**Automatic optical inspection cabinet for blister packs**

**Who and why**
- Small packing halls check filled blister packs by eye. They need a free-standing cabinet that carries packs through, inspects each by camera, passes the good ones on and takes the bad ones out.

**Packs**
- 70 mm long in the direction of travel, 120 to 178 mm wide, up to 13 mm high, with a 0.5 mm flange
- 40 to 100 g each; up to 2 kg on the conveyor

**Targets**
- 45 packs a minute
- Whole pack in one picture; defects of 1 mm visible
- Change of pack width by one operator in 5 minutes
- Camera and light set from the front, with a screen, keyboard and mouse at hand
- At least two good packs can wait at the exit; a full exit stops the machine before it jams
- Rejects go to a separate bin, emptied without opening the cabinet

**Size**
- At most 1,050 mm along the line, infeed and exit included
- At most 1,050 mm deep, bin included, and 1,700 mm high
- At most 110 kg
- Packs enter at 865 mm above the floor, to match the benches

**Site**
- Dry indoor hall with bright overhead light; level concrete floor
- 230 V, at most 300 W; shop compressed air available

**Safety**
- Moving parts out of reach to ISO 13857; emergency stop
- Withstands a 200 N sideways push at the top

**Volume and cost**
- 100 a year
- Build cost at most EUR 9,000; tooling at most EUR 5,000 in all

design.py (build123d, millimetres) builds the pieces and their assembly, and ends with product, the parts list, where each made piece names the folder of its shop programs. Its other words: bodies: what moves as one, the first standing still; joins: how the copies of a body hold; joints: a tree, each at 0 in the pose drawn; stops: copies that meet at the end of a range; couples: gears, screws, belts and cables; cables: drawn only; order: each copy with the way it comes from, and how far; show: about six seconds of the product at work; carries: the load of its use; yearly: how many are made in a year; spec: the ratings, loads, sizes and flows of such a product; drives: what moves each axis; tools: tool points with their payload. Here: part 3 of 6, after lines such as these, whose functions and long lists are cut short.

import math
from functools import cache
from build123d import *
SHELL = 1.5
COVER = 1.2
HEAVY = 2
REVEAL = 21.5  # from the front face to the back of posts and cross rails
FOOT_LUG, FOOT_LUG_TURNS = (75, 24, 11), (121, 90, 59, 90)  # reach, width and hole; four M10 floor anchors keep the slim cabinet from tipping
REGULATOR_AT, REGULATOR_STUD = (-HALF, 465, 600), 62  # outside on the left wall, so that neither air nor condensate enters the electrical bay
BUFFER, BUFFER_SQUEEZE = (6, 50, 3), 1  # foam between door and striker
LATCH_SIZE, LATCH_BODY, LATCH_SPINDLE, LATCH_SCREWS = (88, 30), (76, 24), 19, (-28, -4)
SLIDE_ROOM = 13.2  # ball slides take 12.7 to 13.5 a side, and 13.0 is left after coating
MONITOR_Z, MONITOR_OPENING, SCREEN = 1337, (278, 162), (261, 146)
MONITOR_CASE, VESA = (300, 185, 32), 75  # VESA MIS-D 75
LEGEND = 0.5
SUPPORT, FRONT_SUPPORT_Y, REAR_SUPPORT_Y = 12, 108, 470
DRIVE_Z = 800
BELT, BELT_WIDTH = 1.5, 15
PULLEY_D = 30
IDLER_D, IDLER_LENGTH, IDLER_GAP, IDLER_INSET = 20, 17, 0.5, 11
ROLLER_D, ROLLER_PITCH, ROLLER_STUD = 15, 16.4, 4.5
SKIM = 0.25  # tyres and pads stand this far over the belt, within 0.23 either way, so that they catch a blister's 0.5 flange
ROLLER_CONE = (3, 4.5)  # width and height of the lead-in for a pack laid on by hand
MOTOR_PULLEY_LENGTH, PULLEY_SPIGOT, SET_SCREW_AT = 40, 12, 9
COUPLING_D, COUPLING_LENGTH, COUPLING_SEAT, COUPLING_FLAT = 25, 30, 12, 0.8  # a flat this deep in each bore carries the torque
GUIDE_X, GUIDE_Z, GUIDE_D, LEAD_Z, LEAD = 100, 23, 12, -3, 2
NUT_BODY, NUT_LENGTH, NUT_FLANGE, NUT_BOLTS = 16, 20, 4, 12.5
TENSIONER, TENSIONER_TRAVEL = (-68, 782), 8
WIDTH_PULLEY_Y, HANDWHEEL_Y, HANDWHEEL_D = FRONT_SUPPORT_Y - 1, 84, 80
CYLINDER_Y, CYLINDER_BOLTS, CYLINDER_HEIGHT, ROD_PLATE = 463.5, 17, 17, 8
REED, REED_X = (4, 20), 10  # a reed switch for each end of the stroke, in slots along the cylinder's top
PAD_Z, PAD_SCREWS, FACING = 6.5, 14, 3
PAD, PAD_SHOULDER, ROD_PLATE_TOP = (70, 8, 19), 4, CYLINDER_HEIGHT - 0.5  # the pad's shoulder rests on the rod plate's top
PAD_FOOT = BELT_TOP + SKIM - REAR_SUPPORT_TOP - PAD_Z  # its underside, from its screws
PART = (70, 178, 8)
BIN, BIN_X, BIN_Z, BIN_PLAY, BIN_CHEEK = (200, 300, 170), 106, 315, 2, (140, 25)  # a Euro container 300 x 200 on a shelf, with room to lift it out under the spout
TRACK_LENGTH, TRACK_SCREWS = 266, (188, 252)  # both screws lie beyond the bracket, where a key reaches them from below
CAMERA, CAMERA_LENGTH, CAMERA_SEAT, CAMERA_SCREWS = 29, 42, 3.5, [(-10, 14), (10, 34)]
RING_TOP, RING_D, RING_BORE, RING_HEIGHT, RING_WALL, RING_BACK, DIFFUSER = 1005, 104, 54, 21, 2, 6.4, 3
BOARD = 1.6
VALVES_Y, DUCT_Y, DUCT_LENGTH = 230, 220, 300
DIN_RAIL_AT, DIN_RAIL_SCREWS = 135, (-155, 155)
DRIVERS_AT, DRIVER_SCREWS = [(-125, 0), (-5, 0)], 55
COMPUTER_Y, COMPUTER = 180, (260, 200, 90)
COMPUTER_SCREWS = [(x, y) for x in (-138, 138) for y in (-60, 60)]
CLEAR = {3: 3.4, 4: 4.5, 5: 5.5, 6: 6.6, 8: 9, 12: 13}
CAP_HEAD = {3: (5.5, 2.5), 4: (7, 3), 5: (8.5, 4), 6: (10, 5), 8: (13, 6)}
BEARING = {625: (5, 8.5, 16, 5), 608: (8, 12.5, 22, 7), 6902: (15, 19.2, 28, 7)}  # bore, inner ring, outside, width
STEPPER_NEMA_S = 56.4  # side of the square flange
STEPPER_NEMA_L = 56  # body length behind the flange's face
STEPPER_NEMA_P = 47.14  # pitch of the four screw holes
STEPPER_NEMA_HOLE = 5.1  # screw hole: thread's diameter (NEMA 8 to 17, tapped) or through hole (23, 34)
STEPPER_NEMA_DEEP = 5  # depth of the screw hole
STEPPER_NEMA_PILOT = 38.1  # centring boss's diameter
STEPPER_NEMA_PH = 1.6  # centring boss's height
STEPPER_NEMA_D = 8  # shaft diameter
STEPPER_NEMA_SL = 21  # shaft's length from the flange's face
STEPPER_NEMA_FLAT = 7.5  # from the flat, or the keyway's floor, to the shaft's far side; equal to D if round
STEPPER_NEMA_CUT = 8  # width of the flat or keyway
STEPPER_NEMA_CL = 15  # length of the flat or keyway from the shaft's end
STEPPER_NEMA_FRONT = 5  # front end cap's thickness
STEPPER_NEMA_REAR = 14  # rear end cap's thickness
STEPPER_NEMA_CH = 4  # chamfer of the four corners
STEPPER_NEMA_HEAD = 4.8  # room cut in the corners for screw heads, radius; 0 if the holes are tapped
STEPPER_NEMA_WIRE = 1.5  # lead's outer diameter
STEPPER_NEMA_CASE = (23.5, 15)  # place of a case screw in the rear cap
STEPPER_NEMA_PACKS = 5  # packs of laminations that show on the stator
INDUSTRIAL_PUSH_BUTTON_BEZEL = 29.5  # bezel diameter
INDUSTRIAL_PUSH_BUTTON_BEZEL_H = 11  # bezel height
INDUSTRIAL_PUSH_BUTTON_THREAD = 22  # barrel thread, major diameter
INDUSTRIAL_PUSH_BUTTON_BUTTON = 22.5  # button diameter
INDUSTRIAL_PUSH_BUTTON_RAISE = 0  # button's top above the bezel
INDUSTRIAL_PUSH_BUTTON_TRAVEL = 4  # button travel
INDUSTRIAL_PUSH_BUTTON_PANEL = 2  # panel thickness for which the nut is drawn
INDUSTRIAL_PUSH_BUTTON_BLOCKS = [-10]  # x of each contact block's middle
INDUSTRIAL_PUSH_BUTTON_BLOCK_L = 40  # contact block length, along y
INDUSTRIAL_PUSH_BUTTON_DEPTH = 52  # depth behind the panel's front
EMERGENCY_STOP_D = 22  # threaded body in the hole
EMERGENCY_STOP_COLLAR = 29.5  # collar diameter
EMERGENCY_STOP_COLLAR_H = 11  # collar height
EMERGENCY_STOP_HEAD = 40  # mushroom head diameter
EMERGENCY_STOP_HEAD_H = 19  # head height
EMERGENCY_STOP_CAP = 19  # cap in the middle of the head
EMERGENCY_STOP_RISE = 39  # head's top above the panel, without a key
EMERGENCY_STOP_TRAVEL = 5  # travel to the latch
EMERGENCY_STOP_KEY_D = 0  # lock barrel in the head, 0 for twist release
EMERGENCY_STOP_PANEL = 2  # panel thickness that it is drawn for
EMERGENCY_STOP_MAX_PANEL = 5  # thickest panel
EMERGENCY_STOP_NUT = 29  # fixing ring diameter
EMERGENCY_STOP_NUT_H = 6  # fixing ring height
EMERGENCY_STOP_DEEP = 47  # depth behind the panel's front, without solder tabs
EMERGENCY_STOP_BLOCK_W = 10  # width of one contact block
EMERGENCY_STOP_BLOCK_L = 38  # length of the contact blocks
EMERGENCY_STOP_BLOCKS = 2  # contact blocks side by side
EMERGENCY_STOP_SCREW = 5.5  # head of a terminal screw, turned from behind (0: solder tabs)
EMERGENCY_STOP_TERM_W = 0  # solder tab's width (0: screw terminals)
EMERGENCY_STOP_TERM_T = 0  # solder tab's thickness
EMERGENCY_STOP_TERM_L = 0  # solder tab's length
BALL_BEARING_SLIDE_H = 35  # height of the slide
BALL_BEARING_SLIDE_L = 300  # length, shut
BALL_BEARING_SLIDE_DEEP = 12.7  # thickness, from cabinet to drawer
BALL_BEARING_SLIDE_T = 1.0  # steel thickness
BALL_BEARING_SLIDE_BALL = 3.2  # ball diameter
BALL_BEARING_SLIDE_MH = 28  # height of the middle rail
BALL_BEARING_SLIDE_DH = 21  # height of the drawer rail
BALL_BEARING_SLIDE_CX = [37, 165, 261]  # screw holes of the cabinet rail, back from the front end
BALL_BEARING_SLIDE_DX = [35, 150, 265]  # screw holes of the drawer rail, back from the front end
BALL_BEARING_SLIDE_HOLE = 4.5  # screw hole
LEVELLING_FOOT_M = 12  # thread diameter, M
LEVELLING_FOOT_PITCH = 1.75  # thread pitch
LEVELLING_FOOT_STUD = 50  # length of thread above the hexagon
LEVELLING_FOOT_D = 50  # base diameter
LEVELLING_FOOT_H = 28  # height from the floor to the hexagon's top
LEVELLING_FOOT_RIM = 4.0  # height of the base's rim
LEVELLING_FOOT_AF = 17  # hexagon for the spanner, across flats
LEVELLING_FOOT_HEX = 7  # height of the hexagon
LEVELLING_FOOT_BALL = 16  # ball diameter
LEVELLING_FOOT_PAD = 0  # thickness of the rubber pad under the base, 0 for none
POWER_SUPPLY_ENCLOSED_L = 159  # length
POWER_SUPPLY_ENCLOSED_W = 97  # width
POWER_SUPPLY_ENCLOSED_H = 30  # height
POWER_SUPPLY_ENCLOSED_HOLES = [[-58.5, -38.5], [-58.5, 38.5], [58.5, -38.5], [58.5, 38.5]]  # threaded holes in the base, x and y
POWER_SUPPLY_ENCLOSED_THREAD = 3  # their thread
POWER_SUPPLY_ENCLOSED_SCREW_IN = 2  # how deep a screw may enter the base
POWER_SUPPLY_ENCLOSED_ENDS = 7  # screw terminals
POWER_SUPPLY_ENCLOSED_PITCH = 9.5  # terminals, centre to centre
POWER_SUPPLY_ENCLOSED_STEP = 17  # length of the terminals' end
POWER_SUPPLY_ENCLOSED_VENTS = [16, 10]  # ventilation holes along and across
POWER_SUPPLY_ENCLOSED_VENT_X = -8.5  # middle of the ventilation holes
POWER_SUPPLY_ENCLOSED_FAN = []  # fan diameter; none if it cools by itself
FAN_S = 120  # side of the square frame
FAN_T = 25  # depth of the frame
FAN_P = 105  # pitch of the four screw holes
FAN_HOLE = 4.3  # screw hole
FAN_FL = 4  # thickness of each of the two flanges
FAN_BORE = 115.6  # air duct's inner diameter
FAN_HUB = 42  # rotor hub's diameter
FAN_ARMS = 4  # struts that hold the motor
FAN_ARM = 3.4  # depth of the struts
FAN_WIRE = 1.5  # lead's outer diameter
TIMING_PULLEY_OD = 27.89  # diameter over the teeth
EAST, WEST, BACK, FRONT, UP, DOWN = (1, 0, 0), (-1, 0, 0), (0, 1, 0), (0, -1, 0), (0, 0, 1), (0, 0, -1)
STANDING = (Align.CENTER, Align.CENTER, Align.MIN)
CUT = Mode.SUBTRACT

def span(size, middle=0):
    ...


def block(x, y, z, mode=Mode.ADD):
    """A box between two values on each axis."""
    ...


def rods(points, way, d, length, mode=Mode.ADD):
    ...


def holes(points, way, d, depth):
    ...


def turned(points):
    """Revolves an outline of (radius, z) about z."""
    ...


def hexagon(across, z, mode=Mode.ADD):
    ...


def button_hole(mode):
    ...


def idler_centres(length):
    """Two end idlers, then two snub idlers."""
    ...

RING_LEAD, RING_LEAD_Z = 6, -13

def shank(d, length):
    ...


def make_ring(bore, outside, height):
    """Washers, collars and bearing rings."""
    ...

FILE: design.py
def make_lead_sleeve(wall):
    """Its outer flange lies on z = 0."""
    r = RING_LEAD / 2
    with BuildPart() as sleeve:
        turned([(0, 4), (2.5, 4), (4.5, 0), (r, 0), (r, -wall - 0.2), (4.2, -wall - 0.2), (r, -wall - 1.7), (0, -wall - 1.7)])
        Hole(1.75)
    return sleeve.part


PILLAR = RING_HEIGHT - RING_BACK - BOARD


def make_pillar():
    with BuildPart() as pillar:
        shank(3, 6)
        hexagon(5.5, (0, PILLAR))
        holes([(0, 0, PILLAR)], DOWN, 3, 7)
    return pillar.part


def make_door_buffer():
    with BuildPart() as strip:
        Box(*BUFFER, align=STANDING)
    return strip.part


def make_pad_facing():
    with BuildPart() as facing:
        block(span(PAD[0]), (PAD_FOOT, PAD_FOOT + PAD[2]), (0, FACING))
        holes([(x, 0, 0) for x in (-PAD_SCREWS, PAD_SCREWS)], UP, 6, FACING)
    return facing.part


# Bought units


def belt_loop(wheels, thick, width):
    """A belt along y round wheels (x, z, radius) in clockwise order; a negative radius runs on the belt's back."""
    with BuildSketch(Plane.XZ) as band:
        for lift, mode in ((thick, Mode.ADD), (0, CUT)):
            circles = [(Vector(x, z), (r if r > 0 else r - thick) + lift) for x, z, r in wheels]
            runs = []
            for (a, ra), (b, rb) in zip(circles, circles[1:] + circles[:1]):
                angle = math.atan2((b - a).Y, (b - a).X) + math.acos((ra - rb) / (b - a).length)
                normal = Vector(math.cos(angle), math.sin(angle))
                runs.append((a + normal * ra, b + normal * rb))
            with BuildLine():
                for (start, end), (onward, _) in zip(runs, runs[1:] + runs[:1]):
                    Line(start, end)
                    TangentArc(end, onward, tangent=end - start)
            make_face(mode=mode)
    extrude(band.sketch, amount=width, dir=BACK)


def make_conveyor_belt(length):
    left, right, left_snub, right_snub = idler_centres(length)
    r = IDLER_D / 2
    with BuildPart() as belt:
        belt_loop([(*left, r), (*right, r), (*right_snub, -r), (0, 0, PULLEY_D / 2), (*left_snub, -r)], BELT, BELT_WIDTH)
    return belt.part


def make_width_belt():
    """Its teeth lie in the pulleys' grooves and are left off"""
    r = TIMING_PULLEY_OD / 2
    with BuildPart() as belt:
        belt_loop([(-GUIDE_X, 0, r), (GUIDE_X, 0, r), (TENSIONER[0], TENSIONER[1] - DRIVE_Z - LEAD_Z, -IDLER_D / 2)], 1.2, 9)
    return belt.part


def make_guide_roller():
    r, low, top = ROLLER_D / 2, BELT + SKIM, 10
    with BuildPart() as roller:
        shank(3, ROLLER_STUD)
        turned([(0, 0), (3, 0), (3, low), (r, low), (r, top - ROLLER_CONE[1]), (r - ROLLER_CONE[0], top), (3, top), (2.5, top + 0.5), (0, top + 0.5)])
        hexagon(2, (top - 1, top + 0.5), CUT)
    return roller.part


def make_coupling():
    """Each end has a D bore, slit and drawn shut by a screw of its own; the cuts between them let it flex."""
    r, far = COUPLING_D / 2, COUPLING_LENGTH - COUPLING_SEAT
    with BuildPart() as coupling:
        turned([(r, 0), (r, COUPLING_LENGTH), (STEPPER_NEMA_D / 2, COUPLING_LENGTH), (STEPPER_NEMA_D / 2, far), (PULLEY_SPIGOT / 2, far), (PULLEY_SPIGOT / 2, 0)])
        for bore, seat in ((PULLEY_SPIGOT, (0, COUPLING_SEAT)), (STEPPER_NEMA_D, (far, COUPLING_LENGTH))):
            block(span(bore), (COUPLING_FLAT - bore / 2, -bore / 2 - 1), seat)
        for k in range(-2, 3):
            block(span(COUPLING_D), (0, r * (-1) ** k), span(0.6, COUPLING_LENGTH / 2 + 2.5 * k), CUT)
        for end, inward in ((0, 1), (COUPLING_LENGTH, -1)):
            block((0, r), span(1), (end, end + 8 * inward), CUT)
            holes([(9, 6, end + 4 * inward)], BACK, CAP_HEAD[3][0], r)
    return coupling.part


def make_reject_bin():
    wide, deep, tall = BIN
    with BuildPart() as box:
        with BuildSketch():
            RectangleRounded(wide, deep, 10)
        extrude(amount=tall)
        with BuildSketch(Plane.XY.offset(3)):
            RectangleRounded(wide - 5, deep - 5, 7.5)
        extrude(amount=tall, mode=CUT)
    return box.part


GUIDE_LENGTH = REAR_SUPPORT_Y + SUPPORT - FRONT_SUPPORT_Y
LEAD_LENGTH = GUIDE_LENGTH - 2 * SUPPORT


def make_guide_shaft():
    r = GUIDE_D / 2
    with BuildPart() as shaft:
        turned([(0, 0), (r - 0.5, 0), (r, 0.5), (r, GUIDE_LENGTH - 0.5), (r - 0.5, GUIDE_LENGTH), (0, GUIDE_LENGTH)])
    return shaft.part


def make_lead_screw(journal):
    end = LEAD_LENGTH + BEARING[608][3]
    with BuildPart() as screw:
        turned([(0, -journal), (3.5, -journal), (4, 0.5 - journal), (4, 0), (5, 0), (5, LEAD_LENGTH), (4, LEAD_LENGTH), (4, end - 0.5), (3.5, end), (0, end)])
    return screw.part


def make_lead_nut():
    with BuildPart() as nut:
        with BuildSketch():
            SlotOverall(2 * NUT_BOLTS + 9, 18)
        extrude(amount=-NUT_FLANGE)
        Cylinder(NUT_BODY / 2, NUT_LENGTH, align=STANDING)
        Hole(5.05)
        holes([(x, 0, 0) for x in (-NUT_BOLTS, NUT_BOLTS)], DOWN, CLEAR[3], NUT_FLANGE)
    return nut.part


def make_handwheel():
    rim = HANDWHEEL_D / 2 - 5
    with BuildPart() as wheel:
        Cylinder(12, 26, align=STANDING)
        with Locations((0, 0, 23)):
            Torus(rim, 5)
            with PolarLocations(rim / 2, 3, 30):
                Box(rim, 12, 4)
        Hole(4)
        holes([(0, 0, 8)], BACK, 4, 12)
    return wheel.part


def cylinder_length(stroke):
    return 46 + stroke


def cylinder_ports(stroke):
    return [(0, y, CYLINDER_HEIGHT) for y in (22, cylinder_length(stroke) - 10)]


CYLINDER_BOLT_Y = REAR_SUPPORT_Y + SUPPORT / 2 - CYLINDER_Y


def make_cylinder_body(stroke):
    with BuildPart() as body:
        block(span(42), (0, cylinder_length(stroke)), (0, CYLINDER_HEIGHT))
        chamfer(body.edges().filter_by(Axis.Y), 0.8)
        holes([(x, 0, CYLINDER_HEIGHT / 2) for x in (-9, 9)], BACK, 6.1, cylinder_length(stroke) - 4)
        holes([(x, CYLINDER_BOLT_Y, 0) for x in (-CYLINDER_BOLTS, CYLINDER_BOLTS)], UP, CLEAR[3], CYLINDER_HEIGHT)
        holes(cylinder_ports(stroke), DOWN, 5, 5)
        for x in (-REED_X, REED_X):
            block(span(REED[0], x), (0, cylinder_length(stroke)), (CYLINDER_HEIGHT - REED[0], CYLINDER_HEIGHT), CUT)
    return body.part


def reed_places(stroke):
    """Where the switches for out and for back lie in their slots."""
    return [(x, y, CYLINDER_HEIGHT - REED[0]) for x, y in ((-REED_X, 18), (REED_X, 18 + stroke))]


def make_reed_switch():
    with BuildPart() as switch:
        block(span(REED[0]), (0, REED[1]), (0, REED[0]))
        holes([(0, 3, REED[0])], DOWN, 2, 1)  # its clamping screw
    return switch.part


def make_cylinder_rods(stroke):
    with BuildPart() as slide:
        block(span(40), (-ROD_PLATE - 0.5, -0.5), (0.5, ROD_PLATE_TOP))
        rods([(x, -0.5, CYLINDER_HEIGHT / 2) for x in (-9, 9)], BACK, 6, cylinder_length(stroke) - 3.5)
        holes([(x, -0.5, PAD_Z) for x in (-PAD_SCREWS, PAD_SCREWS)], FRONT, 3, ROD_PLATE)
    return slide.part


def make_air_elbow():
    with BuildPart() as elbow:
        shank(5, 4)
        hexagon(8, (0, 4))
        rods([(0, 0, 4)], UP, 10, 12)
        rods([(0, 0, 11)], EAST, 9, 16)
        holes([(16, 0, 11)], WEST, 4, 14)
        holes([(0, 0, -4)], UP, 2.5, 15)
    return elbow.part


def make_valve_block():
    with BuildPart() as valves:
        block(span(40), span(92), (0, 20))
        for y in (-11, 11):
            block((-32, 20), span(18, y), (20, 47))
            block((20, 48), span(20, y), (20, 50))  # coil and plug
            rods([(x, y, 47) for x in (-16, 0)], UP, 10, 10)
        rods([(-8, 46, 10)], BACK, 12, 12)
        rods([(8, 46, 10)], BACK, 10, 16)  # silencer
        holes([(0, y, 0) for y in (-38, 38)], UP, CLEAR[6], 20)
    return valves.part


REGULATOR_PORTS, DUMP_COIL, PRESSURE_SWITCH = [(47, 0, 28), (-47, 0, 28)], (-20, 50, 28), (-20, -50, 28)  # in, out


def make_regulator():
    with BuildPart() as unit:
        block(span(2 * REGULATOR_STUD + 20), span(24), (0, 2))
        block(span(40, 15), span(40), (2, 42))
        rods([(15, 20, 22)], BACK, 28, 35)
        rods([(15, -20, 22)], FRONT, 34, 70)
        rods([(15, 0, 42)], UP, 26, 12)  # gauge
        block(span(30, DUMP_COIL[0]), span(30), (10, 42))  # dump valve
        block(span(24, DUMP_COIL[0]), (15, DUMP_COIL[1]), span(24, DUMP_COIL[2]))
        rods([PRESSURE_SWITCH], BACK, 24, 35)
        rods([(15, -90, 22)], FRONT, 10, 10)  # drain cock
        rods([REGULATOR_PORTS[1]], EAST, 13, 2 * REGULATOR_PORTS[0][0])
        holes([(x, 0, 0) for x in (-REGULATOR_STUD, REGULATOR_STUD)], UP, CLEAR[6], 2)
    return unit.part


def make_barrel_sensor(d, length):
    """Its sensing face is z = 0."""
    with BuildPart() as sensor:
        turned([(0, 0), (d / 2 - 0.5, 0), (d / 2, -0.5), (d / 2, -length), (2.5, -length), (2.5, -length - 5), (0, -length - 5)])
    return sensor.part


TRACK, TRACK_FLOOR, WHEEL_D, WHEEL_Z = (25, 23), 3, 13, 20
WHEELS_X = [24 + 16 * k for k in range(14)]


def make_track_channel():
    with BuildPart() as track:
        block((0, TRACK_LENGTH), span(TRACK[0]), (0, TRACK[1]))
        block((0, TRACK_LENGTH), span(15), (TRACK_FLOOR, TRACK[1]), CUT)
        holes([(x, 0, 0) for x in TRACK_SCREWS], UP, CLEAR[4], TRACK_FLOOR)
    return track.part


def make_track_wheels():
    with BuildPart() as wheels:
        rods([(x, -7, WHEEL_Z) for x in WHEELS_X], BACK, WHEEL_D, 14)
        rods([(x, -7.5, WHEEL_Z) for x in WHEELS_X], BACK, 4, 15)
    return wheels.part


def make_corner_bracket():
    """Its two feet lie on y = 0 and z = 0."""
    with BuildPart() as bracket:
        with BuildSketch(Plane.YZ):
            Polygon((0, 0), (-28, 0), (-28, -4), (-4, -28), (0, -28), align=None)
        extrude(amount=14, both=True)
        block(span(22), (-28, -4), (-28, -4), CUT)
        holes([(0, -18, 0)], DOWN, CLEAR[6], 4)
        holes([(0, 0, -18)], FRONT, CLEAR[6], 4)
    return bracket.part


DUCT_SCREWS = (-120, 120)


def make_cable_duct():
    with BuildPart() as duct:
        block(span(30), span(DUCT_LENGTH), (0, 40))
        block(span(27), span(DUCT_LENGTH), (1.5, 40), CUT)
        with Locations((0, 0, 10)), GridLocations(1, 20, 1, 14):
            Box(30, 6, 30, align=STANDING, mode=CUT)
        holes([(0, y, 0) for y in DUCT_SCREWS], UP, CLEAR[6], 1.5)
    return duct.part


def make_clamp_knob():
    with BuildPart() as knob:
        shank(5, 20)
        turned([(0, 0), (5, 0), (5, 4), (9.5, 4), (9.5, 12), (8.5, 13), (0, 13)])
        with Locations((0, 0, 4)), PolarLocations(10, 12):
            Cylinder(1.2, 9, align=STANDING, mode=CUT)
    return knob.part


C_MOUNT = 25.4  # 1-32 UN


def make_camera():
    with BuildPart() as camera:
        Box(CAMERA, CAMERA, CAMERA_LENGTH, align=STANDING)
        chamfer(camera.edges().filter_by(Axis.Z), 1)
        block((-12, 2), span(12), (CAMERA_LENGTH, CAMERA_LENGTH + 6))  # Ethernet socket
        rods([(8.5, 0, CAMERA_LENGTH)], UP, 9, 8)  # trigger socket
        holes([(0, 0, 0)], UP, C_MOUNT, 5)
        holes([(x, CAMERA / 2, z - CAMERA_SEAT) for x, z in CAMERA_SCREWS], FRONT, 3, 4)
    return camera.part


def make_lens():
    r = C_MOUNT / 2
    with BuildPart() as lens:
        turned([(0, 4), (r, 4), (r, 0), (14, 0), (14, -4), (19, -4), (19, -16), (18, -16), (18, -22), (19, -22), (19, -36), (18, -36), (18, -45), (15, -45), (15, -42), (0, -42)])
    return lens.part


def make_monitor():
    with BuildPart() as monitor:
        block(span(MONITOR_CASE[0]), span(MONITOR_CASE[1]), (-MONITOR_CASE[2], 0))
        block(span(MONITOR_OPENING[0] - 1), span(MONITOR_OPENING[1] - 1), (0, SHELL))
        block(span(SCREEN[0]), span(SCREEN[1]), (0, SHELL), CUT)
        holes([(x, y, -MONITOR_CASE[2]) for x in span(VESA) for y in span(VESA)], UP, 4, 8)
    return monitor.part


def make_screen():
    with BuildPart() as screen:
        Box(*SCREEN, 1, align=STANDING)
    return screen.part


LABEL, LABEL_Y = (24, 11), -23


def make_legend_holder():
    with BuildPart() as holder:
        with BuildSketch():
            Circle(14.5)
            Rectangle(29, 31, align=(Align.CENTER, Align.MAX))
            button_hole(CUT)
        extrude(amount=LEGEND)
        block(span(29), (-31, -15.5), (0, 2))
        block(span(LABEL[0]), span(LABEL[1], LABEL_Y), (1, 2), CUT)
    return holder.part


def make_legend_card():
    with BuildPart() as card:
        block(span(LABEL[0]), span(LABEL[1], LABEL_Y), (1, 1.8))
    return card.part


def make_selector():
    with BuildPart() as body:
        with BuildSketch():
            RectangleRounded(20, 20, 2)
        extrude(amount=5)
        turned([(0, 0), (8, 0), (8, -12), (7.5, -12), (7.5, -34), (0, -34)])
    return body.part


def make_selector_knob():
    with BuildPart() as knob:
        rods([(0, 0, 5)], UP, 16, 3)
        with BuildSketch(Plane.XY.offset(8)):
            SlotOverall(15, 4.5, rotation=50)
        extrude(amount=8)
    return knob.part


TOGGLE_PIVOT = 5


def make_toggle():
    with BuildPart() as toggle:
        block(span(8), span(13), (-SHELL - 14, -SHELL))
        rods([(0, 0, -SHELL)], UP, 6, 8.5)
        holes([(0, 0, 7)], DOWN, 4, 7 - TOGGLE_PIVOT + 2)
    return toggle.part


def make_toggle_lever():
    with BuildPart() as lever:
        with Locations((0, 0, TOGGLE_PIVOT)):
            Sphere(1.95)
        turned([(0, TOGGLE_PIVOT), (1, TOGGLE_PIVOT), (1.5, 17), (1, 18), (0, 18)])
    return lever.part


def make_latch_body():
    with BuildPart() as body:
        with BuildSketch():
            SlotOverall(*LATCH_SIZE, rotation=90)
        extrude(amount=4)
        fillet(body.edges().group_by(Axis.Z)[-1], 2.5)
        with BuildSketch():
            SlotOverall(*LATCH_BODY, rotation=90)
        extrude(amount=-14)
        with BuildSketch(Plane.XY.offset(4)):
            with Locations((0, -4)):
                SlotOverall(68, 20, rotation=90)
        extrude(amount=-1, mode=CUT)
        with BuildSketch(Plane.XY.offset(3)):  # release button
            with Locations((0, -27.5)):
                Circle(9.5)
                Rectangle(20, 10, align=(Align.CENTER, Align.MIN), mode=CUT)
        extrude(amount=3)
        holes([(0, LATCH_SPINDLE, 4)], DOWN, 10.1, 18)
        holes([(0, y, -14) for y in LATCH_SCREWS], UP, 4, 8)
    return body.part


CAM_Z, CAM = -REVEAL - HEAVY, 3


def make_latch_handle():
    with BuildPart() as handle:
        with BuildSketch(Plane.XY.offset(4.05)):
            with Locations((0, LATCH_SPINDLE)):
                Circle(8.5)
                Rectangle(17, 44, align=(Align.CENTER, Align.MAX))
        extrude(amount=3)
        chamfer(handle.edges().group_by(Axis.Z)[-1], 1)
        block(span(17), (-11.5, -10.7), (6.4, 7.1), CUT)
        block(span(7), (-19, -17.4), (5, 7.1), CUT)  # keyway
        rods([(0, LATCH_SPINDLE, 4.05)], DOWN, 10, 4.05 - CAM_Z)
        block(span(7), span(7, LATCH_SPINDLE), (CAM_Z - CAM, CAM_Z))
        holes([(0, LATCH_SPINDLE, CAM_Z - CAM)], UP, 4, 10)
    return handle.part

def make_latch_cam():
    with BuildPart() as cam:
        with BuildSketch(Plane.XY.offset(CAM_Z)):
            with Locations((16, LATCH_SPINDLE)):
                SlotOverall(50, 18)
        extrude(amount=-CAM)
        chamfer(cam.edges().group_by(Axis.Z)[-1], 1.5)  # rides up on the striker and draws the door into the foam
        block(span(7.05), span(7.05, LATCH_SPINDLE), (CAM_Z - CAM, CAM_Z), CUT)
    return cam.part


def make_latch_clamp():
    y = (LATCH_SCREWS[0] - 7, LATCH_SCREWS[1] + 7)
    with BuildPart() as clamp:
        block(span(LATCH_BODY[1] + 5), y, (-16, -COVER))
        block(span(LATCH_BODY[1] + 1), y, (-14, -COVER), CUT)
        holes([(0, v, -16) for v in LATCH_SCREWS], UP, CLEAR[4], 2)
    return clamp.part


def make_keyboard():
    with BuildPart() as keyboard:
        with BuildSketch():
            RectangleRounded(285, 120, 6)
        extrude(amount=14)
        with Locations((0, 0, 14)), GridLocations(1, 18, 1, 6):
            Box(270, 15, 4, align=STANDING)
        with Locations((0, 0, 14)), GridLocations(19.5, 1, 13, 1):
            Box(3, 110, 4, align=STANDING, mode=CUT)
    return keyboard.part


def make_mouse():
    with BuildPart() as mouse:
        with BuildSketch():
            SlotOverall(100, 58)
        extrude(amount=32)
        fillet(mouse.edges().group_by(Axis.Z)[-1], 20)
    return mouse.part


def make_computer():
    wide, deep, tall = COMPUTER
    with BuildPart() as computer:
        Box(wide, deep, tall, align=STANDING)
        block(span(wide + 32), span(150), (0, 2))
        with Locations((0, 0, tall - 12)), GridLocations(16, 1, 15, 1):
            Box(10, deep, 12, align=STANDING, mode=CUT)  # cooling fins
        with Locations((0, deep / 2, 35)), GridLocations(30, 1, 7, 1):
            Box(16, 12, 13, mode=CUT)  # sockets
        holes([(*p, 0) for p in COMPUTER_SCREWS], UP, CLEAR[4], 2)
    return computer.part


DIN_RAIL = (35, 7.5)  # EN 60715 top-hat rail
DIN_UNITS = {"Breaker": (-130, 36, 85, 70), "Standby supply": (-102, 18, 90, 55), "Contactor": (-83, 18, 85, 60), "Mains filter": (-50.5, 45, 85, 60), "Motor fuse": (-23, 8, 72, 50),
             "Safety relay": (-6.5, 22.5, 99, 105), "PLC": (56, 100, 90, 75), "Terminals": (128, 42, 55, 45)}  # place, width, height, depth


def make_din_rail():
    wide, high = DIN_RAIL
    with BuildPart() as rail:
        block(span(330), span(27), (0, high))
        block(span(330), span(wide), (high - 1, high))
        block(span(330), span(25), (1, high), CUT)
        holes([(x, 0, 0) for x in DIN_RAIL_SCREWS], UP, CLEAR[4], 1)
    return rail.part


def make_din_unit(name):
    (_, width, height, depth), (wide, high) = DIN_UNITS[name], DIN_RAIL
    with BuildPart() as unit:
        block(span(width), span(height), (high - 3, high + 0.7 * depth))
        block(span(width), span(0.55 * height), (high, high + depth))
        block(span(width), span(wide), (high - 1, high), CUT)
        block(span(width), span(wide - 1.2), (0, high), CUT)  # leaves two claws behind the rail's lips
    return unit.part


def make_stepper_driver():
    with BuildPart() as driver:
        block(span(75), span(118), (0, 4))
        block(span(75), span(100), (4, 34))
        block((37.5, 46), span(84), (8, 20))  # plug-in terminals
        holes([(0, y, 0) for y in (-DRIVER_SCREWS, DRIVER_SCREWS)], UP, CLEAR[4], 4)
    return driver.part


FILTER = 10


def make_fan_filter():
    with BuildPart() as guard:
        with BuildSketch():
            RectangleRounded(125, 125, 6)
            with GridLocations(1, 9, 1, 11):
                Rectangle(92, 6, mode=CUT)
            with GridLocations(FAN_P, FAN_P, 2, 2):
                Circle(CLEAR[4] / 2, mode=CUT)
        extrude(amount=FILTER)
    return guard.part


def make_sample_pack():
    with BuildPart() as pack:
        with BuildSketch():
            RectangleRounded(PART[0], PART[1], 8)
        extrude(amount=PART[2])
        with BuildSketch(Plane.XY.offset(PART[2])):
            RectangleRounded(PART[0] - 14, PART[1] - 36, 8)
        extrude(amount=5)
    return pack.part


def stepper_nema_helper(top, tall):
    """A length of the body behind the flange, with room for the screw heads."""
    with BuildPart() as block:
        with Locations((0, 0, top - tall / 2)):
            Box(STEPPER_NEMA_S, STEPPER_NEMA_S, tall)
        chamfer(block.edges().filter_by(Axis.Z), STEPPER_NEMA_CH)
        if STEPPER_NEMA_HEAD:
            for a in (45, 135, 225, 315):
                with Locations(Location((0, 0, 0), (0, 0, a)) * Location((STEPPER_NEMA_P * 0.7071, 0, top - tall / 2))):
                    Cylinder(STEPPER_NEMA_HEAD, tall, mode=Mode.SUBTRACT)
                    Box(STEPPER_NEMA_S, 2 * STEPPER_NEMA_HEAD, tall, align=(Align.MIN, Align.CENTER, Align.CENTER), mode=Mode.SUBTRACT)
    return block.part


def make_stepper_nema_caps():
    with BuildPart() as caps:
        with Locations((0, 0, -STEPPER_NEMA_FRONT / 2)):
            Box(STEPPER_NEMA_S, STEPPER_NEMA_S, STEPPER_NEMA_FRONT)
        chamfer(caps.edges().filter_by(Axis.Z), STEPPER_NEMA_CH)
        with Locations((0, 0, STEPPER_NEMA_PH / 2)):
            Cylinder(STEPPER_NEMA_PILOT / 2, STEPPER_NEMA_PH)
        with Locations((0, 0, STEPPER_NEMA_PH)):
            Hole(STEPPER_NEMA_D / 2 + 0.1, STEPPER_NEMA_PH + STEPPER_NEMA_FRONT - 1)
            CounterBoreHole(STEPPER_NEMA_D / 2 + 0.1, STEPPER_NEMA_D * 0.9, 0.6, STEPPER_NEMA_PH + 1)  # shallow recess in front of the bearing
        with Locations(*[(x, y, 0) for x in (-STEPPER_NEMA_P / 2, STEPPER_NEMA_P / 2) for y in (-STEPPER_NEMA_P / 2, STEPPER_NEMA_P / 2)]):
            Hole(STEPPER_NEMA_HOLE / 2, STEPPER_NEMA_DEEP)
        add(stepper_nema_helper(STEPPER_NEMA_REAR - STEPPER_NEMA_L, STEPPER_NEMA_REAR))
        with Locations((0, -STEPPER_NEMA_S / 2, STEPPER_NEMA_REAR * 0.6 - STEPPER_NEMA_L)):
            Box(4 * STEPPER_NEMA_WIRE + 1.5, 4, STEPPER_NEMA_WIRE + 1.5, mode=Mode.SUBTRACT)  # where the leads come out
        holes([(0, 0, -STEPPER_NEMA_L)], UP, STEPPER_NEMA_D + 2, 3)
        rods([(0, 0, 1 - STEPPER_NEMA_L)], UP, STEPPER_NEMA_D, 2)  # the shaft's rear end
        with Locations((0, 0, -STEPPER_NEMA_L)), PolarLocations(0, 4), Locations(STEPPER_NEMA_CASE):
            Cylinder(3, 2.5, align=STANDING, mode=CUT)
            Cylinder(2.6, 2.5, align=STANDING)  # the case screws' heads
            Box(3.5, 0.8, 1, align=STANDING, mode=CUT)
            Box(0.8, 3.5, 1, align=STANDING, mode=CUT)
    return caps.part


def make_stepper_nema_stator():
    tall = STEPPER_NEMA_L - STEPPER_NEMA_FRONT - STEPPER_NEMA_REAR
    with BuildPart() as stator:
        add(stepper_nema_helper(-STEPPER_NEMA_FRONT, tall))
        with BuildSketch(*[Plane.XY.offset(-STEPPER_NEMA_FRONT - k * tall / STEPPER_NEMA_PACKS) for k in range(1, STEPPER_NEMA_PACKS)]):
            Rectangle(STEPPER_NEMA_S + 1, STEPPER_NEMA_S + 1)
            Rectangle(STEPPER_NEMA_S - 0.6, STEPPER_NEMA_S - 0.6, mode=CUT)
        extrude(amount=0.2, both=True, mode=CUT)
    return stator.part


def make_stepper_nema_shaft():
    low = 1.2 - STEPPER_NEMA_FRONT
    with BuildPart() as shaft:
        with Locations((0, 0, (STEPPER_NEMA_SL + low) / 2)):
            Cylinder(STEPPER_NEMA_D / 2, STEPPER_NEMA_SL - low)
        chamfer(shaft.edges().group_by(Axis.Z)[-1], 0.06 * STEPPER_NEMA_D)
        if STEPPER_NEMA_FLAT < STEPPER_NEMA_D:
            with Locations((0, STEPPER_NEMA_FLAT - STEPPER_NEMA_D / 2, STEPPER_NEMA_SL - STEPPER_NEMA_CL / 2)):
                Box(STEPPER_NEMA_CUT, STEPPER_NEMA_D, STEPPER_NEMA_CL, align=(Align.CENTER, Align.MIN, Align.CENTER), mode=Mode.SUBTRACT)
    return shaft.part


def make_industrial_push_button_barrel():
    with BuildPart() as barrel:
        with Locations((0, 0, INDUSTRIAL_PUSH_BUTTON_BEZEL_H / 2)):
            Cylinder(INDUSTRIAL_PUSH_BUTTON_BEZEL / 2, INDUSTRIAL_PUSH_BUTTON_BEZEL_H)
        chamfer(barrel.edges().sort_by(Axis.Z)[-1], 2.2)
        with Locations((0, 0, -9)):
            Cylinder(INDUSTRIAL_PUSH_BUTTON_THREAD / 2, 18)
        with Locations((0, 0, 1)):
            Cylinder(INDUSTRIAL_PUSH_BUTTON_BUTTON / 2 + 0.15, 20, align=(Align.CENTER, Align.CENTER, Align.MIN), mode=Mode.SUBTRACT)
        with Locations((0, INDUSTRIAL_PUSH_BUTTON_THREAD / 2, -0.8)):
            Box(3, 2.4, 1.6)  # key for the notch in the panel
    return barrel.part


def make_industrial_push_button_button():
    with BuildPart() as button:
        with Locations((0, 0, 1.2 + INDUSTRIAL_PUSH_BUTTON_TRAVEL)):
            Cylinder(INDUSTRIAL_PUSH_BUTTON_BUTTON / 2, INDUSTRIAL_PUSH_BUTTON_BEZEL_H + INDUSTRIAL_PUSH_BUTTON_RAISE - 1.2 - INDUSTRIAL_PUSH_BUTTON_TRAVEL, align=(Align.CENTER, Align.CENTER, Align.MIN))
        fillet(button.edges().sort_by(Axis.Z)[-1], 0.8)
    return button.part


def make_industrial_push_button_nut():
    with BuildPart() as nut:
        with BuildSketch(Plane.XY.offset(-INDUSTRIAL_PUSH_BUTTON_PANEL)):
            Circle(14)
            with PolarLocations(14, 12):
                Circle(1, mode=Mode.SUBTRACT)  # grips for the ring spanner
            Circle(INDUSTRIAL_PUSH_BUTTON_THREAD / 2 + 0.05, mode=Mode.SUBTRACT)
        extrude(amount=-5)
    return nut.part


def make_industrial_push_button_blocks():
    with BuildPart() as blocks:
        with BuildSketch(Plane.XY.offset(-14)):
            RectangleRounded(30, INDUSTRIAL_PUSH_BUTTON_BLOCK_L, 2)  # collar that clips on the barrel
        extrude(amount=-10)
        with Locations((0, 0, -14)):
            Cylinder(INDUSTRIAL_PUSH_BUTTON_THREAD / 2 + 0.05, 8, mode=Mode.SUBTRACT)
        with Locations(*[(x, 0, -12 - INDUSTRIAL_PUSH_BUTTON_DEPTH / 2) for x in INDUSTRIAL_PUSH_BUTTON_BLOCKS]):
            Box(9.6, INDUSTRIAL_PUSH_BUTTON_BLOCK_L - 2, INDUSTRIAL_PUSH_BUTTON_DEPTH - 24)
        with Locations(*[(x, s * (INDUSTRIAL_PUSH_BUTTON_BLOCK_L / 2 - 6), -INDUSTRIAL_PUSH_BUTTON_DEPTH) for x in INDUSTRIAL_PUSH_BUTTON_BLOCKS for s in (-1, 1)]):
            Cylinder(3.3, 8, mode=Mode.SUBTRACT)  # terminal screws
        with Locations(*[(x, s * (INDUSTRIAL_PUSH_BUTTON_BLOCK_L / 2 - 6), -INDUSTRIAL_PUSH_BUTTON_DEPTH + 3) for x in INDUSTRIAL_PUSH_BUTTON_BLOCKS for s in (-1, 1)]):
            Cylinder(2.8, 2.4)
            Box(6, 0.8, 1.2, align=(Align.CENTER, Align.CENTER, Align.MAX), mode=Mode.SUBTRACT)
    return blocks.part


def make_emergency_stop_body():
    with BuildPart() as body:
        Cylinder(EMERGENCY_STOP_COLLAR / 2, EMERGENCY_STOP_COLLAR_H, align=(Align.CENTER, Align.CENTER, Align.MIN))
        fillet(body.edges().group_by(Axis.Z)[-1], 1.2)
        Cylinder(EMERGENCY_STOP_D / 2, EMERGENCY_STOP_MAX_PANEL + EMERGENCY_STOP_NUT_H + 2, rotation=(180, 0, 0), align=(Align.CENTER, Align.CENTER, Align.MIN))
        with Locations((0, 0, EMERGENCY_STOP_COLLAR_H)):
            Cylinder(0.41 * EMERGENCY_STOP_D + 0.15, 2 * EMERGENCY_STOP_TRAVEL + 2, mode=Mode.SUBTRACT)  # the head's stem slides here
    return body.part


def make_emergency_stop_head():
    with BuildPart() as head:
        with Locations((0, 0, EMERGENCY_STOP_RISE - EMERGENCY_STOP_HEAD_H / 2)):
            Cylinder(EMERGENCY_STOP_HEAD / 2, EMERGENCY_STOP_HEAD_H)
        fillet(head.edges().group_by(Axis.Z)[-1], 0.5 * EMERGENCY_STOP_HEAD_H)
        fillet(head.edges().group_by(Axis.Z)[0], 1.5)
        with Locations((0, 0, EMERGENCY_STOP_COLLAR_H - 0.8)):
            Cylinder(0.41 * EMERGENCY_STOP_D, EMERGENCY_STOP_RISE - EMERGENCY_STOP_COLLAR_H - 2, align=(Align.CENTER, Align.CENTER, Align.MIN))
        if EMERGENCY_STOP_KEY_D:
            with Locations((0, 0, EMERGENCY_STOP_RISE - 1)):
                Cylinder(EMERGENCY_STOP_KEY_D / 2, 5, align=(Align.CENTER, Align.CENTER, Align.MIN))
            with Locations((0, 0, EMERGENCY_STOP_RISE + 4)):
                Box(2, 0.55 * EMERGENCY_STOP_KEY_D, 6, mode=Mode.SUBTRACT)  # keyway
        else:
            with BuildSketch(Plane.XY.offset(EMERGENCY_STOP_RISE)):  # arrows that show the way to turn
                for a in (0, 120, 240):
                    SlotArc(CenterArc((0, 0), 0.16 * EMERGENCY_STOP_HEAD, a, 60), 0.035 * EMERGENCY_STOP_HEAD)
                    with Locations(Location((0.16 * EMERGENCY_STOP_HEAD * math.cos(math.radians(a)), 0.16 * EMERGENCY_STOP_HEAD * math.sin(math.radians(a)), 0), (0, 0, a + 30))):
                        RegularPolygon(0.07 * EMERGENCY_STOP_HEAD, 3)
            extrude(amount=-0.7, mode=Mode.SUBTRACT)
        with Locations((0, 0, EMERGENCY_STOP_RISE - 0.7)):
            add(make_ring(EMERGENCY_STOP_CAP, EMERGENCY_STOP_CAP + 0.8, 0.7), mode=CUT)  # seam round the cap
    return head.part


def make_emergency_stop_nut():
    with BuildPart() as nut:
        with Locations((0, 0, -EMERGENCY_STOP_PANEL - EMERGENCY_STOP_NUT_H / 2)):
            Cylinder(EMERGENCY_STOP_NUT / 2, EMERGENCY_STOP_NUT_H)
            with PolarLocations(EMERGENCY_STOP_NUT / 2, 12):
                Cylinder(0.05 * EMERGENCY_STOP_NUT, EMERGENCY_STOP_NUT_H, mode=Mode.SUBTRACT)
            Cylinder(EMERGENCY_STOP_D / 2, EMERGENCY_STOP_NUT_H, mode=Mode.SUBTRACT)
    return nut.part


def make_emergency_stop_contacts():
    top = -EMERGENCY_STOP_MAX_PANEL - EMERGENCY_STOP_NUT_H - 2
    with BuildPart() as contacts:
        with Locations((0, 0, top - 3)):
            Box(EMERGENCY_STOP_COLLAR, EMERGENCY_STOP_COLLAR, 6)  # coupling on the body's end
        fillet(contacts.edges().filter_by(Axis.Z), 2)
        with Locations((0, 0, (top - 6 - EMERGENCY_STOP_DEEP) / 2)):
            with GridLocations(EMERGENCY_STOP_BLOCK_W, 0, EMERGENCY_STOP_BLOCKS, 1):
                Box(EMERGENCY_STOP_BLOCK_W - 0.3, EMERGENCY_STOP_BLOCK_L, EMERGENCY_STOP_DEEP + top - 6)
        if EMERGENCY_STOP_SCREW:
            with GridLocations(EMERGENCY_STOP_BLOCK_W, EMERGENCY_STOP_BLOCK_L, EMERGENCY_STOP_BLOCKS, 2):
                with Locations((0, 0, 8 - EMERGENCY_STOP_DEEP)):
                    Box(4.5, 12, 4.5, mode=Mode.SUBTRACT)  # the wire goes in at the block's end
            with GridLocations(EMERGENCY_STOP_BLOCK_W, EMERGENCY_STOP_BLOCK_L - 10, EMERGENCY_STOP_BLOCKS, 2):
                with Locations((0, 0, -EMERGENCY_STOP_DEEP)):
                    Cylinder(EMERGENCY_STOP_SCREW / 2 + 0.5, 6, mode=Mode.SUBTRACT)
                with Locations((0, 0, 2.2 - EMERGENCY_STOP_DEEP)):
                    Cylinder(EMERGENCY_STOP_SCREW / 2, 2.4)  # terminal screw, sunk
                with Locations((0, 0, 1 - EMERGENCY_STOP_DEEP)):
                    Box(EMERGENCY_STOP_SCREW, 1, 1.6, mode=Mode.SUBTRACT)
        else:
            with Locations((0, 0, -EMERGENCY_STOP_DEEP - EMERGENCY_STOP_TERM_L / 2)):
                with GridLocations(EMERGENCY_STOP_BLOCK_W, EMERGENCY_STOP_BLOCK_L - 1.6 * EMERGENCY_STOP_TERM_W, EMERGENCY_STOP_BLOCKS, 2):
                    Box(EMERGENCY_STOP_TERM_W, EMERGENCY_STOP_TERM_T, EMERGENCY_STOP_TERM_L)
    return contacts.part


def ball_bearing_slide_helper(height, web, lip, turned, back, front):
    low = min(web, lip)
    with BuildPart() as rail:
        with BuildSketch(Plane.YZ.offset(back)):
            with Locations((0, low)):
                Rectangle(height, abs(lip - web), align=(Align.CENTER, Align.MIN))
            with Locations((0, low + (BALL_BEARING_SLIDE_T if web < lip else -BALL_BEARING_SLIDE_T))):
                Rectangle(height - 2 * BALL_BEARING_SLIDE_T - 2 * turned, abs(lip - web), align=(Align.CENTER, Align.MIN), mode=Mode.SUBTRACT)
            with Locations((0, (web + lip) / 2)):
                Rectangle(height - 2 * BALL_BEARING_SLIDE_T, abs(lip - web) - 2 * BALL_BEARING_SLIDE_T, mode=Mode.SUBTRACT)  # the edges turn in over the balls
        extrude(amount=front - back)
        fillet(rail.edges().filter_by(Axis.X).group_by(Axis.Z)[0 if web < lip else -1], BALL_BEARING_SLIDE_T)
    return rail.part


def make_ball_bearing_slide_cabinet_rail():
    with BuildPart() as rail:
        add(ball_bearing_slide_helper(BALL_BEARING_SLIDE_H, 0, BALL_BEARING_SLIDE_DEEP - 1.8, 1.5, -BALL_BEARING_SLIDE_L, 0))
        with Locations(*[Location((-BALL_BEARING_SLIDE_L / 2, s * (BALL_BEARING_SLIDE_H + BALL_BEARING_SLIDE_MH - 2 * BALL_BEARING_SLIDE_T) / 4, 7.6), (0, 90, 0)) for s in (-1, 1)]):
            Cylinder(BALL_BEARING_SLIDE_BALL / 2 + 0.05, BALL_BEARING_SLIDE_L + 1, mode=Mode.SUBTRACT)  # the balls' tracks
        with Locations((-BALL_BEARING_SLIDE_L + BALL_BEARING_SLIDE_T / 2, 0, 0)):
            Box(BALL_BEARING_SLIDE_T, BALL_BEARING_SLIDE_H / 3, BALL_BEARING_SLIDE_DEEP - 3, align=(Align.CENTER, Align.CENTER, Align.MIN))  # the stop at the back
        with Locations(*[(-x, 0, BALL_BEARING_SLIDE_T) for x in BALL_BEARING_SLIDE_CX]):
            Hole(BALL_BEARING_SLIDE_HOLE / 2)
        with BuildSketch():
            with Locations(*[(-x - 16, 0) for x in BALL_BEARING_SLIDE_CX[:2]]):
                SlotOverall(10, BALL_BEARING_SLIDE_HOLE, rotation=90)
        extrude(amount=BALL_BEARING_SLIDE_T, mode=Mode.SUBTRACT)  # to set the height
    return rail.part


def make_ball_bearing_slide_middle_rail():
    with BuildPart() as rail:
        add(ball_bearing_slide_helper(BALL_BEARING_SLIDE_MH, 3.4, BALL_BEARING_SLIDE_DEEP - 1.4, 1.5, 3 - BALL_BEARING_SLIDE_L, -1))
        with Locations(*[(-x, 0, 4) for x in BALL_BEARING_SLIDE_CX]):
            Hole(5)  # lets the cabinet's screws through
        with Locations(*[Location((-0.74 * BALL_BEARING_SLIDE_L, s * (BALL_BEARING_SLIDE_H + BALL_BEARING_SLIDE_MH - 2 * BALL_BEARING_SLIDE_T) / 4, 7.6), (0, 90, 0)) for s in (-1, 1)]):
            Cylinder(BALL_BEARING_SLIDE_BALL / 2, 0.44 * BALL_BEARING_SLIDE_L)  # the outer rows of balls, drawn as bars
        with Locations(*[Location((-0.26 * BALL_BEARING_SLIDE_L, s * (BALL_BEARING_SLIDE_MH + BALL_BEARING_SLIDE_DH - 2 * BALL_BEARING_SLIDE_T) / 4, 7.6), (0, 90, 0)) for s in (-1, 1)]):
            Cylinder(BALL_BEARING_SLIDE_BALL / 2, 0.44 * BALL_BEARING_SLIDE_L)  # the inner rows
    return rail.part


def make_ball_bearing_slide_drawer_rail():
    with BuildPart() as rail:
        add(ball_bearing_slide_helper(BALL_BEARING_SLIDE_DH, SLIDE_ROOM, 5.2, 0, 3 - BALL_BEARING_SLIDE_L, 0))
        with Locations(*[Location((-BALL_BEARING_SLIDE_L / 2, s * (BALL_BEARING_SLIDE_MH + BALL_BEARING_SLIDE_DH - 2 * BALL_BEARING_SLIDE_T) / 4, 7.6), (0, 90, 0)) for s in (-1, 1)]):
            Cylinder(BALL_BEARING_SLIDE_BALL / 2 + 0.05, BALL_BEARING_SLIDE_L + 1, mode=Mode.SUBTRACT)
        with Locations(*[(-x, 0, SLIDE_ROOM) for x in BALL_BEARING_SLIDE_DX]):
            Hole(BALL_BEARING_SLIDE_HOLE / 2)
    return rail.part


def make_levelling_foot_stud():
    ball = LEVELLING_FOOT_PAD + 3 + LEVELLING_FOOT_BALL / 2 - LEVELLING_FOOT_H
    with BuildPart() as stud:
        Cylinder(LEVELLING_FOOT_M / 2, LEVELLING_FOOT_STUD, align=(Align.CENTER, Align.CENTER, Align.MIN))
        chamfer(stud.edges().sort_by(Axis.Z)[-1], LEVELLING_FOOT_PITCH * 0.6)
        with BuildSketch():
            RegularPolygon(LEVELLING_FOOT_AF / 2, 6, major_radius=False)
        extrude(amount=-LEVELLING_FOOT_HEX)
        with Locations((0, 0, ball)):
            Sphere(LEVELLING_FOOT_BALL / 2)
            Cylinder(LEVELLING_FOOT_BALL * 0.29, -LEVELLING_FOOT_HEX - ball, align=(Align.CENTER, Align.CENTER, Align.MIN))
    return stud.part


def make_levelling_foot_base():
    floor = -LEVELLING_FOOT_H
    ball = floor + LEVELLING_FOOT_PAD + 3 + LEVELLING_FOOT_BALL / 2
    top = ball + LEVELLING_FOOT_BALL * 0.24  # the socket closes over the ball and holds it
    with BuildPart() as base:
        with BuildSketch(Plane.XZ):
            with BuildLine():
                Polyline((0, floor + LEVELLING_FOOT_PAD), (LEVELLING_FOOT_D / 2, floor + LEVELLING_FOOT_PAD), (LEVELLING_FOOT_D / 2, floor + LEVELLING_FOOT_PAD + LEVELLING_FOOT_RIM), (LEVELLING_FOOT_BALL * 0.85, top - LEVELLING_FOOT_BALL * 0.2), (LEVELLING_FOOT_BALL * 0.72, top), (0, top), close=True)
            make_face()
        revolve(axis=Axis.Z)
        fillet(base.edges().filter_by(GeomType.CIRCLE).group_by(SortBy.RADIUS)[-1].sort_by(Axis.Z)[-1], LEVELLING_FOOT_RIM * 0.4)
        if LEVELLING_FOOT_PAD:  # the rubber pad, set in a little from the rim
            with Locations((0, 0, floor)):
                Cylinder(LEVELLING_FOOT_D / 2 - 1, LEVELLING_FOOT_PAD, align=(Align.CENTER, Align.CENTER, Align.MIN))
        reach, width, hole = FOOT_LUG
        with BuildSketch(Plane.XY.offset(floor)):
            with Locations((reach / 2, 0)):
                SlotCenterToCenter(reach, width)
            with Locations((reach, 0)):
                Circle(hole / 2, mode=CUT)
        extrude(amount=LEVELLING_FOOT_RIM + 2)
        with Locations((0, 0, ball)):
            Sphere(LEVELLING_FOOT_BALL / 2 + 0.1, mode=Mode.SUBTRACT)
    return base.part


def make_power_supply_enclosed_supply():
    edge = POWER_SUPPLY_ENCLOSED_L / 2 - POWER_SUPPLY_ENCLOSED_STEP  # the cover ends here, the terminals begin
    side = -POWER_SUPPLY_ENCLOSED_W / 2 + 3 + POWER_SUPPLY_ENCLOSED_ENDS * POWER_SUPPLY_ENCLOSED_PITCH / 2  # middle of the terminals
    low = Align.CENTER, Align.CENTER, Align.MIN
    with BuildPart() as supply:
        with Locations((-POWER_SUPPLY_ENCLOSED_STEP / 2, 0, 0)):
            Box(POWER_SUPPLY_ENCLOSED_L - POWER_SUPPLY_ENCLOSED_STEP, POWER_SUPPLY_ENCLOSED_W, POWER_SUPPLY_ENCLOSED_H, align=low)
        Box(POWER_SUPPLY_ENCLOSED_L, POWER_SUPPLY_ENCLOSED_W, 1.5, align=low)
        with Locations((edge + POWER_SUPPLY_ENCLOSED_STEP / 2 - 1, side, 0)):
            Box(POWER_SUPPLY_ENCLOSED_STEP - 2, POWER_SUPPLY_ENCLOSED_ENDS * POWER_SUPPLY_ENCLOSED_PITCH + 1.5, POWER_SUPPLY_ENCLOSED_H - 13, align=low)
        with Locations(*[(edge + POWER_SUPPLY_ENCLOSED_STEP / 2 - 1, side + (k - POWER_SUPPLY_ENCLOSED_ENDS / 2) * POWER_SUPPLY_ENCLOSED_PITCH, 0) for k in range(POWER_SUPPLY_ENCLOSED_ENDS + 1)]):
            Box(POWER_SUPPLY_ENCLOSED_STEP - 2, 1.5, POWER_SUPPLY_ENCLOSED_H - 5, align=low)
        with Locations(*[(edge + POWER_SUPPLY_ENCLOSED_STEP / 2, side + (k + 0.5 - POWER_SUPPLY_ENCLOSED_ENDS / 2) * POWER_SUPPLY_ENCLOSED_PITCH, POWER_SUPPLY_ENCLOSED_H - 13) for k in range(POWER_SUPPLY_ENCLOSED_ENDS)]):
            Cylinder(POWER_SUPPLY_ENCLOSED_PITCH * 0.35, 2.5, align=low)  # terminal screws
        with Locations(*[(edge + POWER_SUPPLY_ENCLOSED_STEP / 2, side + (k + 0.5 - POWER_SUPPLY_ENCLOSED_ENDS / 2) * POWER_SUPPLY_ENCLOSED_PITCH, POWER_SUPPLY_ENCLOSED_H - 10.5) for k in range(POWER_SUPPLY_ENCLOSED_ENDS)]):
            Box(POWER_SUPPLY_ENCLOSED_PITCH * 0.6, 1, 1.6, mode=Mode.SUBTRACT)
        with Locations(Location((edge, POWER_SUPPLY_ENCLOSED_W / 2 - 5, POWER_SUPPLY_ENCLOSED_H / 2), (0, 90, 0))):
            Cylinder(2.5, 4, align=low)  # trims the output voltage
        with Locations((POWER_SUPPLY_ENCLOSED_VENT_X, 0, POWER_SUPPLY_ENCLOSED_H)):
            with GridLocations(8, 8, *POWER_SUPPLY_ENCLOSED_VENTS):
                Cylinder(2.5, 2, mode=Mode.SUBTRACT)
        for fan in POWER_SUPPLY_ENCLOSED_FAN:
            with BuildSketch(Plane.XY.offset(POWER_SUPPLY_ENCLOSED_H)):
                with Locations((-POWER_SUPPLY_ENCLOSED_L / 2 + fan / 2 + 8, 0)):
                    for r in (1, 0.78, 0.56):
                        Circle(r * fan / 2)
                        Circle(r * fan / 2 - 4, mode=Mode.SUBTRACT)
                    Rectangle(fan, 3, mode=Mode.SUBTRACT)
                    Rectangle(3, fan, mode=Mode.SUBTRACT)
            extrude(amount=-1, mode=Mode.SUBTRACT)
        with Locations(*[(x, y, 0) for x, y in POWER_SUPPLY_ENCLOSED_HOLES]):
            Cylinder(POWER_SUPPLY_ENCLOSED_THREAD / 2, POWER_SUPPLY_ENCLOSED_SCREW_IN, align=low, mode=Mode.SUBTRACT)
    return supply.part


def make_power_supply_enclosed_terminal_cover():
    edge = POWER_SUPPLY_ENCLOSED_L / 2 - POWER_SUPPLY_ENCLOSED_STEP
    with BuildPart() as cover:
        with Locations((edge + 0.3, -POWER_SUPPLY_ENCLOSED_W / 2 + 3 + POWER_SUPPLY_ENCLOSED_ENDS * POWER_SUPPLY_ENCLOSED_PITCH / 2, POWER_SUPPLY_ENCLOSED_H - 0.5)):
            Box(POWER_SUPPLY_ENCLOSED_STEP - 0.3, POWER_SUPPLY_ENCLOSED_ENDS * POWER_SUPPLY_ENCLOSED_PITCH + 1.5, 1.2, align=(Align.MIN, Align.CENTER, Align.MAX))
        with Locations((POWER_SUPPLY_ENCLOSED_L / 2, -POWER_SUPPLY_ENCLOSED_W / 2 + 3 + POWER_SUPPLY_ENCLOSED_ENDS * POWER_SUPPLY_ENCLOSED_PITCH / 2, POWER_SUPPLY_ENCLOSED_H - 0.5)):
            Box(1.2, POWER_SUPPLY_ENCLOSED_ENDS * POWER_SUPPLY_ENCLOSED_PITCH + 1.5, 7, align=(Align.MAX, Align.CENTER, Align.MAX))
    return cover.part


def make_fan_frame():
    with BuildPart() as frame:
        with BuildSketch(Plane.XY, Plane.XY.offset(FAN_T - FAN_FL)):
            RectangleRounded(FAN_S, FAN_S, (FAN_S - FAN_P) * 0.42)
        extrude(amount=FAN_FL)
        with Locations((0, 0, FAN_T / 2)):
            Cylinder(FAN_S / 2 - 0.2, FAN_T)
            Cylinder(FAN_BORE / 2, FAN_T, mode=Mode.SUBTRACT)
        with Locations((0, 0, FAN_ARM / 2)):
            Cylinder(FAN_HUB / 2, FAN_ARM)  # motor's base, with the circuit board inside
        reach = (FAN_BORE + 1 - FAN_HUB) / 2 + 1
        for k in range(FAN_ARMS):
            with Locations(Location((0, 0, 0), (0, 0, 360 / FAN_ARMS * k - 90)) * Location((FAN_HUB / 2 - 1 + reach / 2, 0, FAN_ARM / 2))):
                Box(reach, 2 * FAN_WIRE + 1.4, FAN_ARM)
        with Locations(*[(x, y, FAN_T / 2) for x in (-FAN_P / 2, FAN_P / 2) for y in (-FAN_P / 2, FAN_P / 2)]):
            Cylinder(FAN_HOLE / 2, FAN_T, mode=Mode.SUBTRACT)
        with Locations((0, -FAN_HUB / 2 + 1 - FAN_S / 2, FAN_WIRE / 2)):
            Box(2 * FAN_WIRE + 0.1, FAN_S, FAN_WIRE + 0.1, mode=Mode.SUBTRACT)  # the leads' channel, out through the flange
    return frame.part
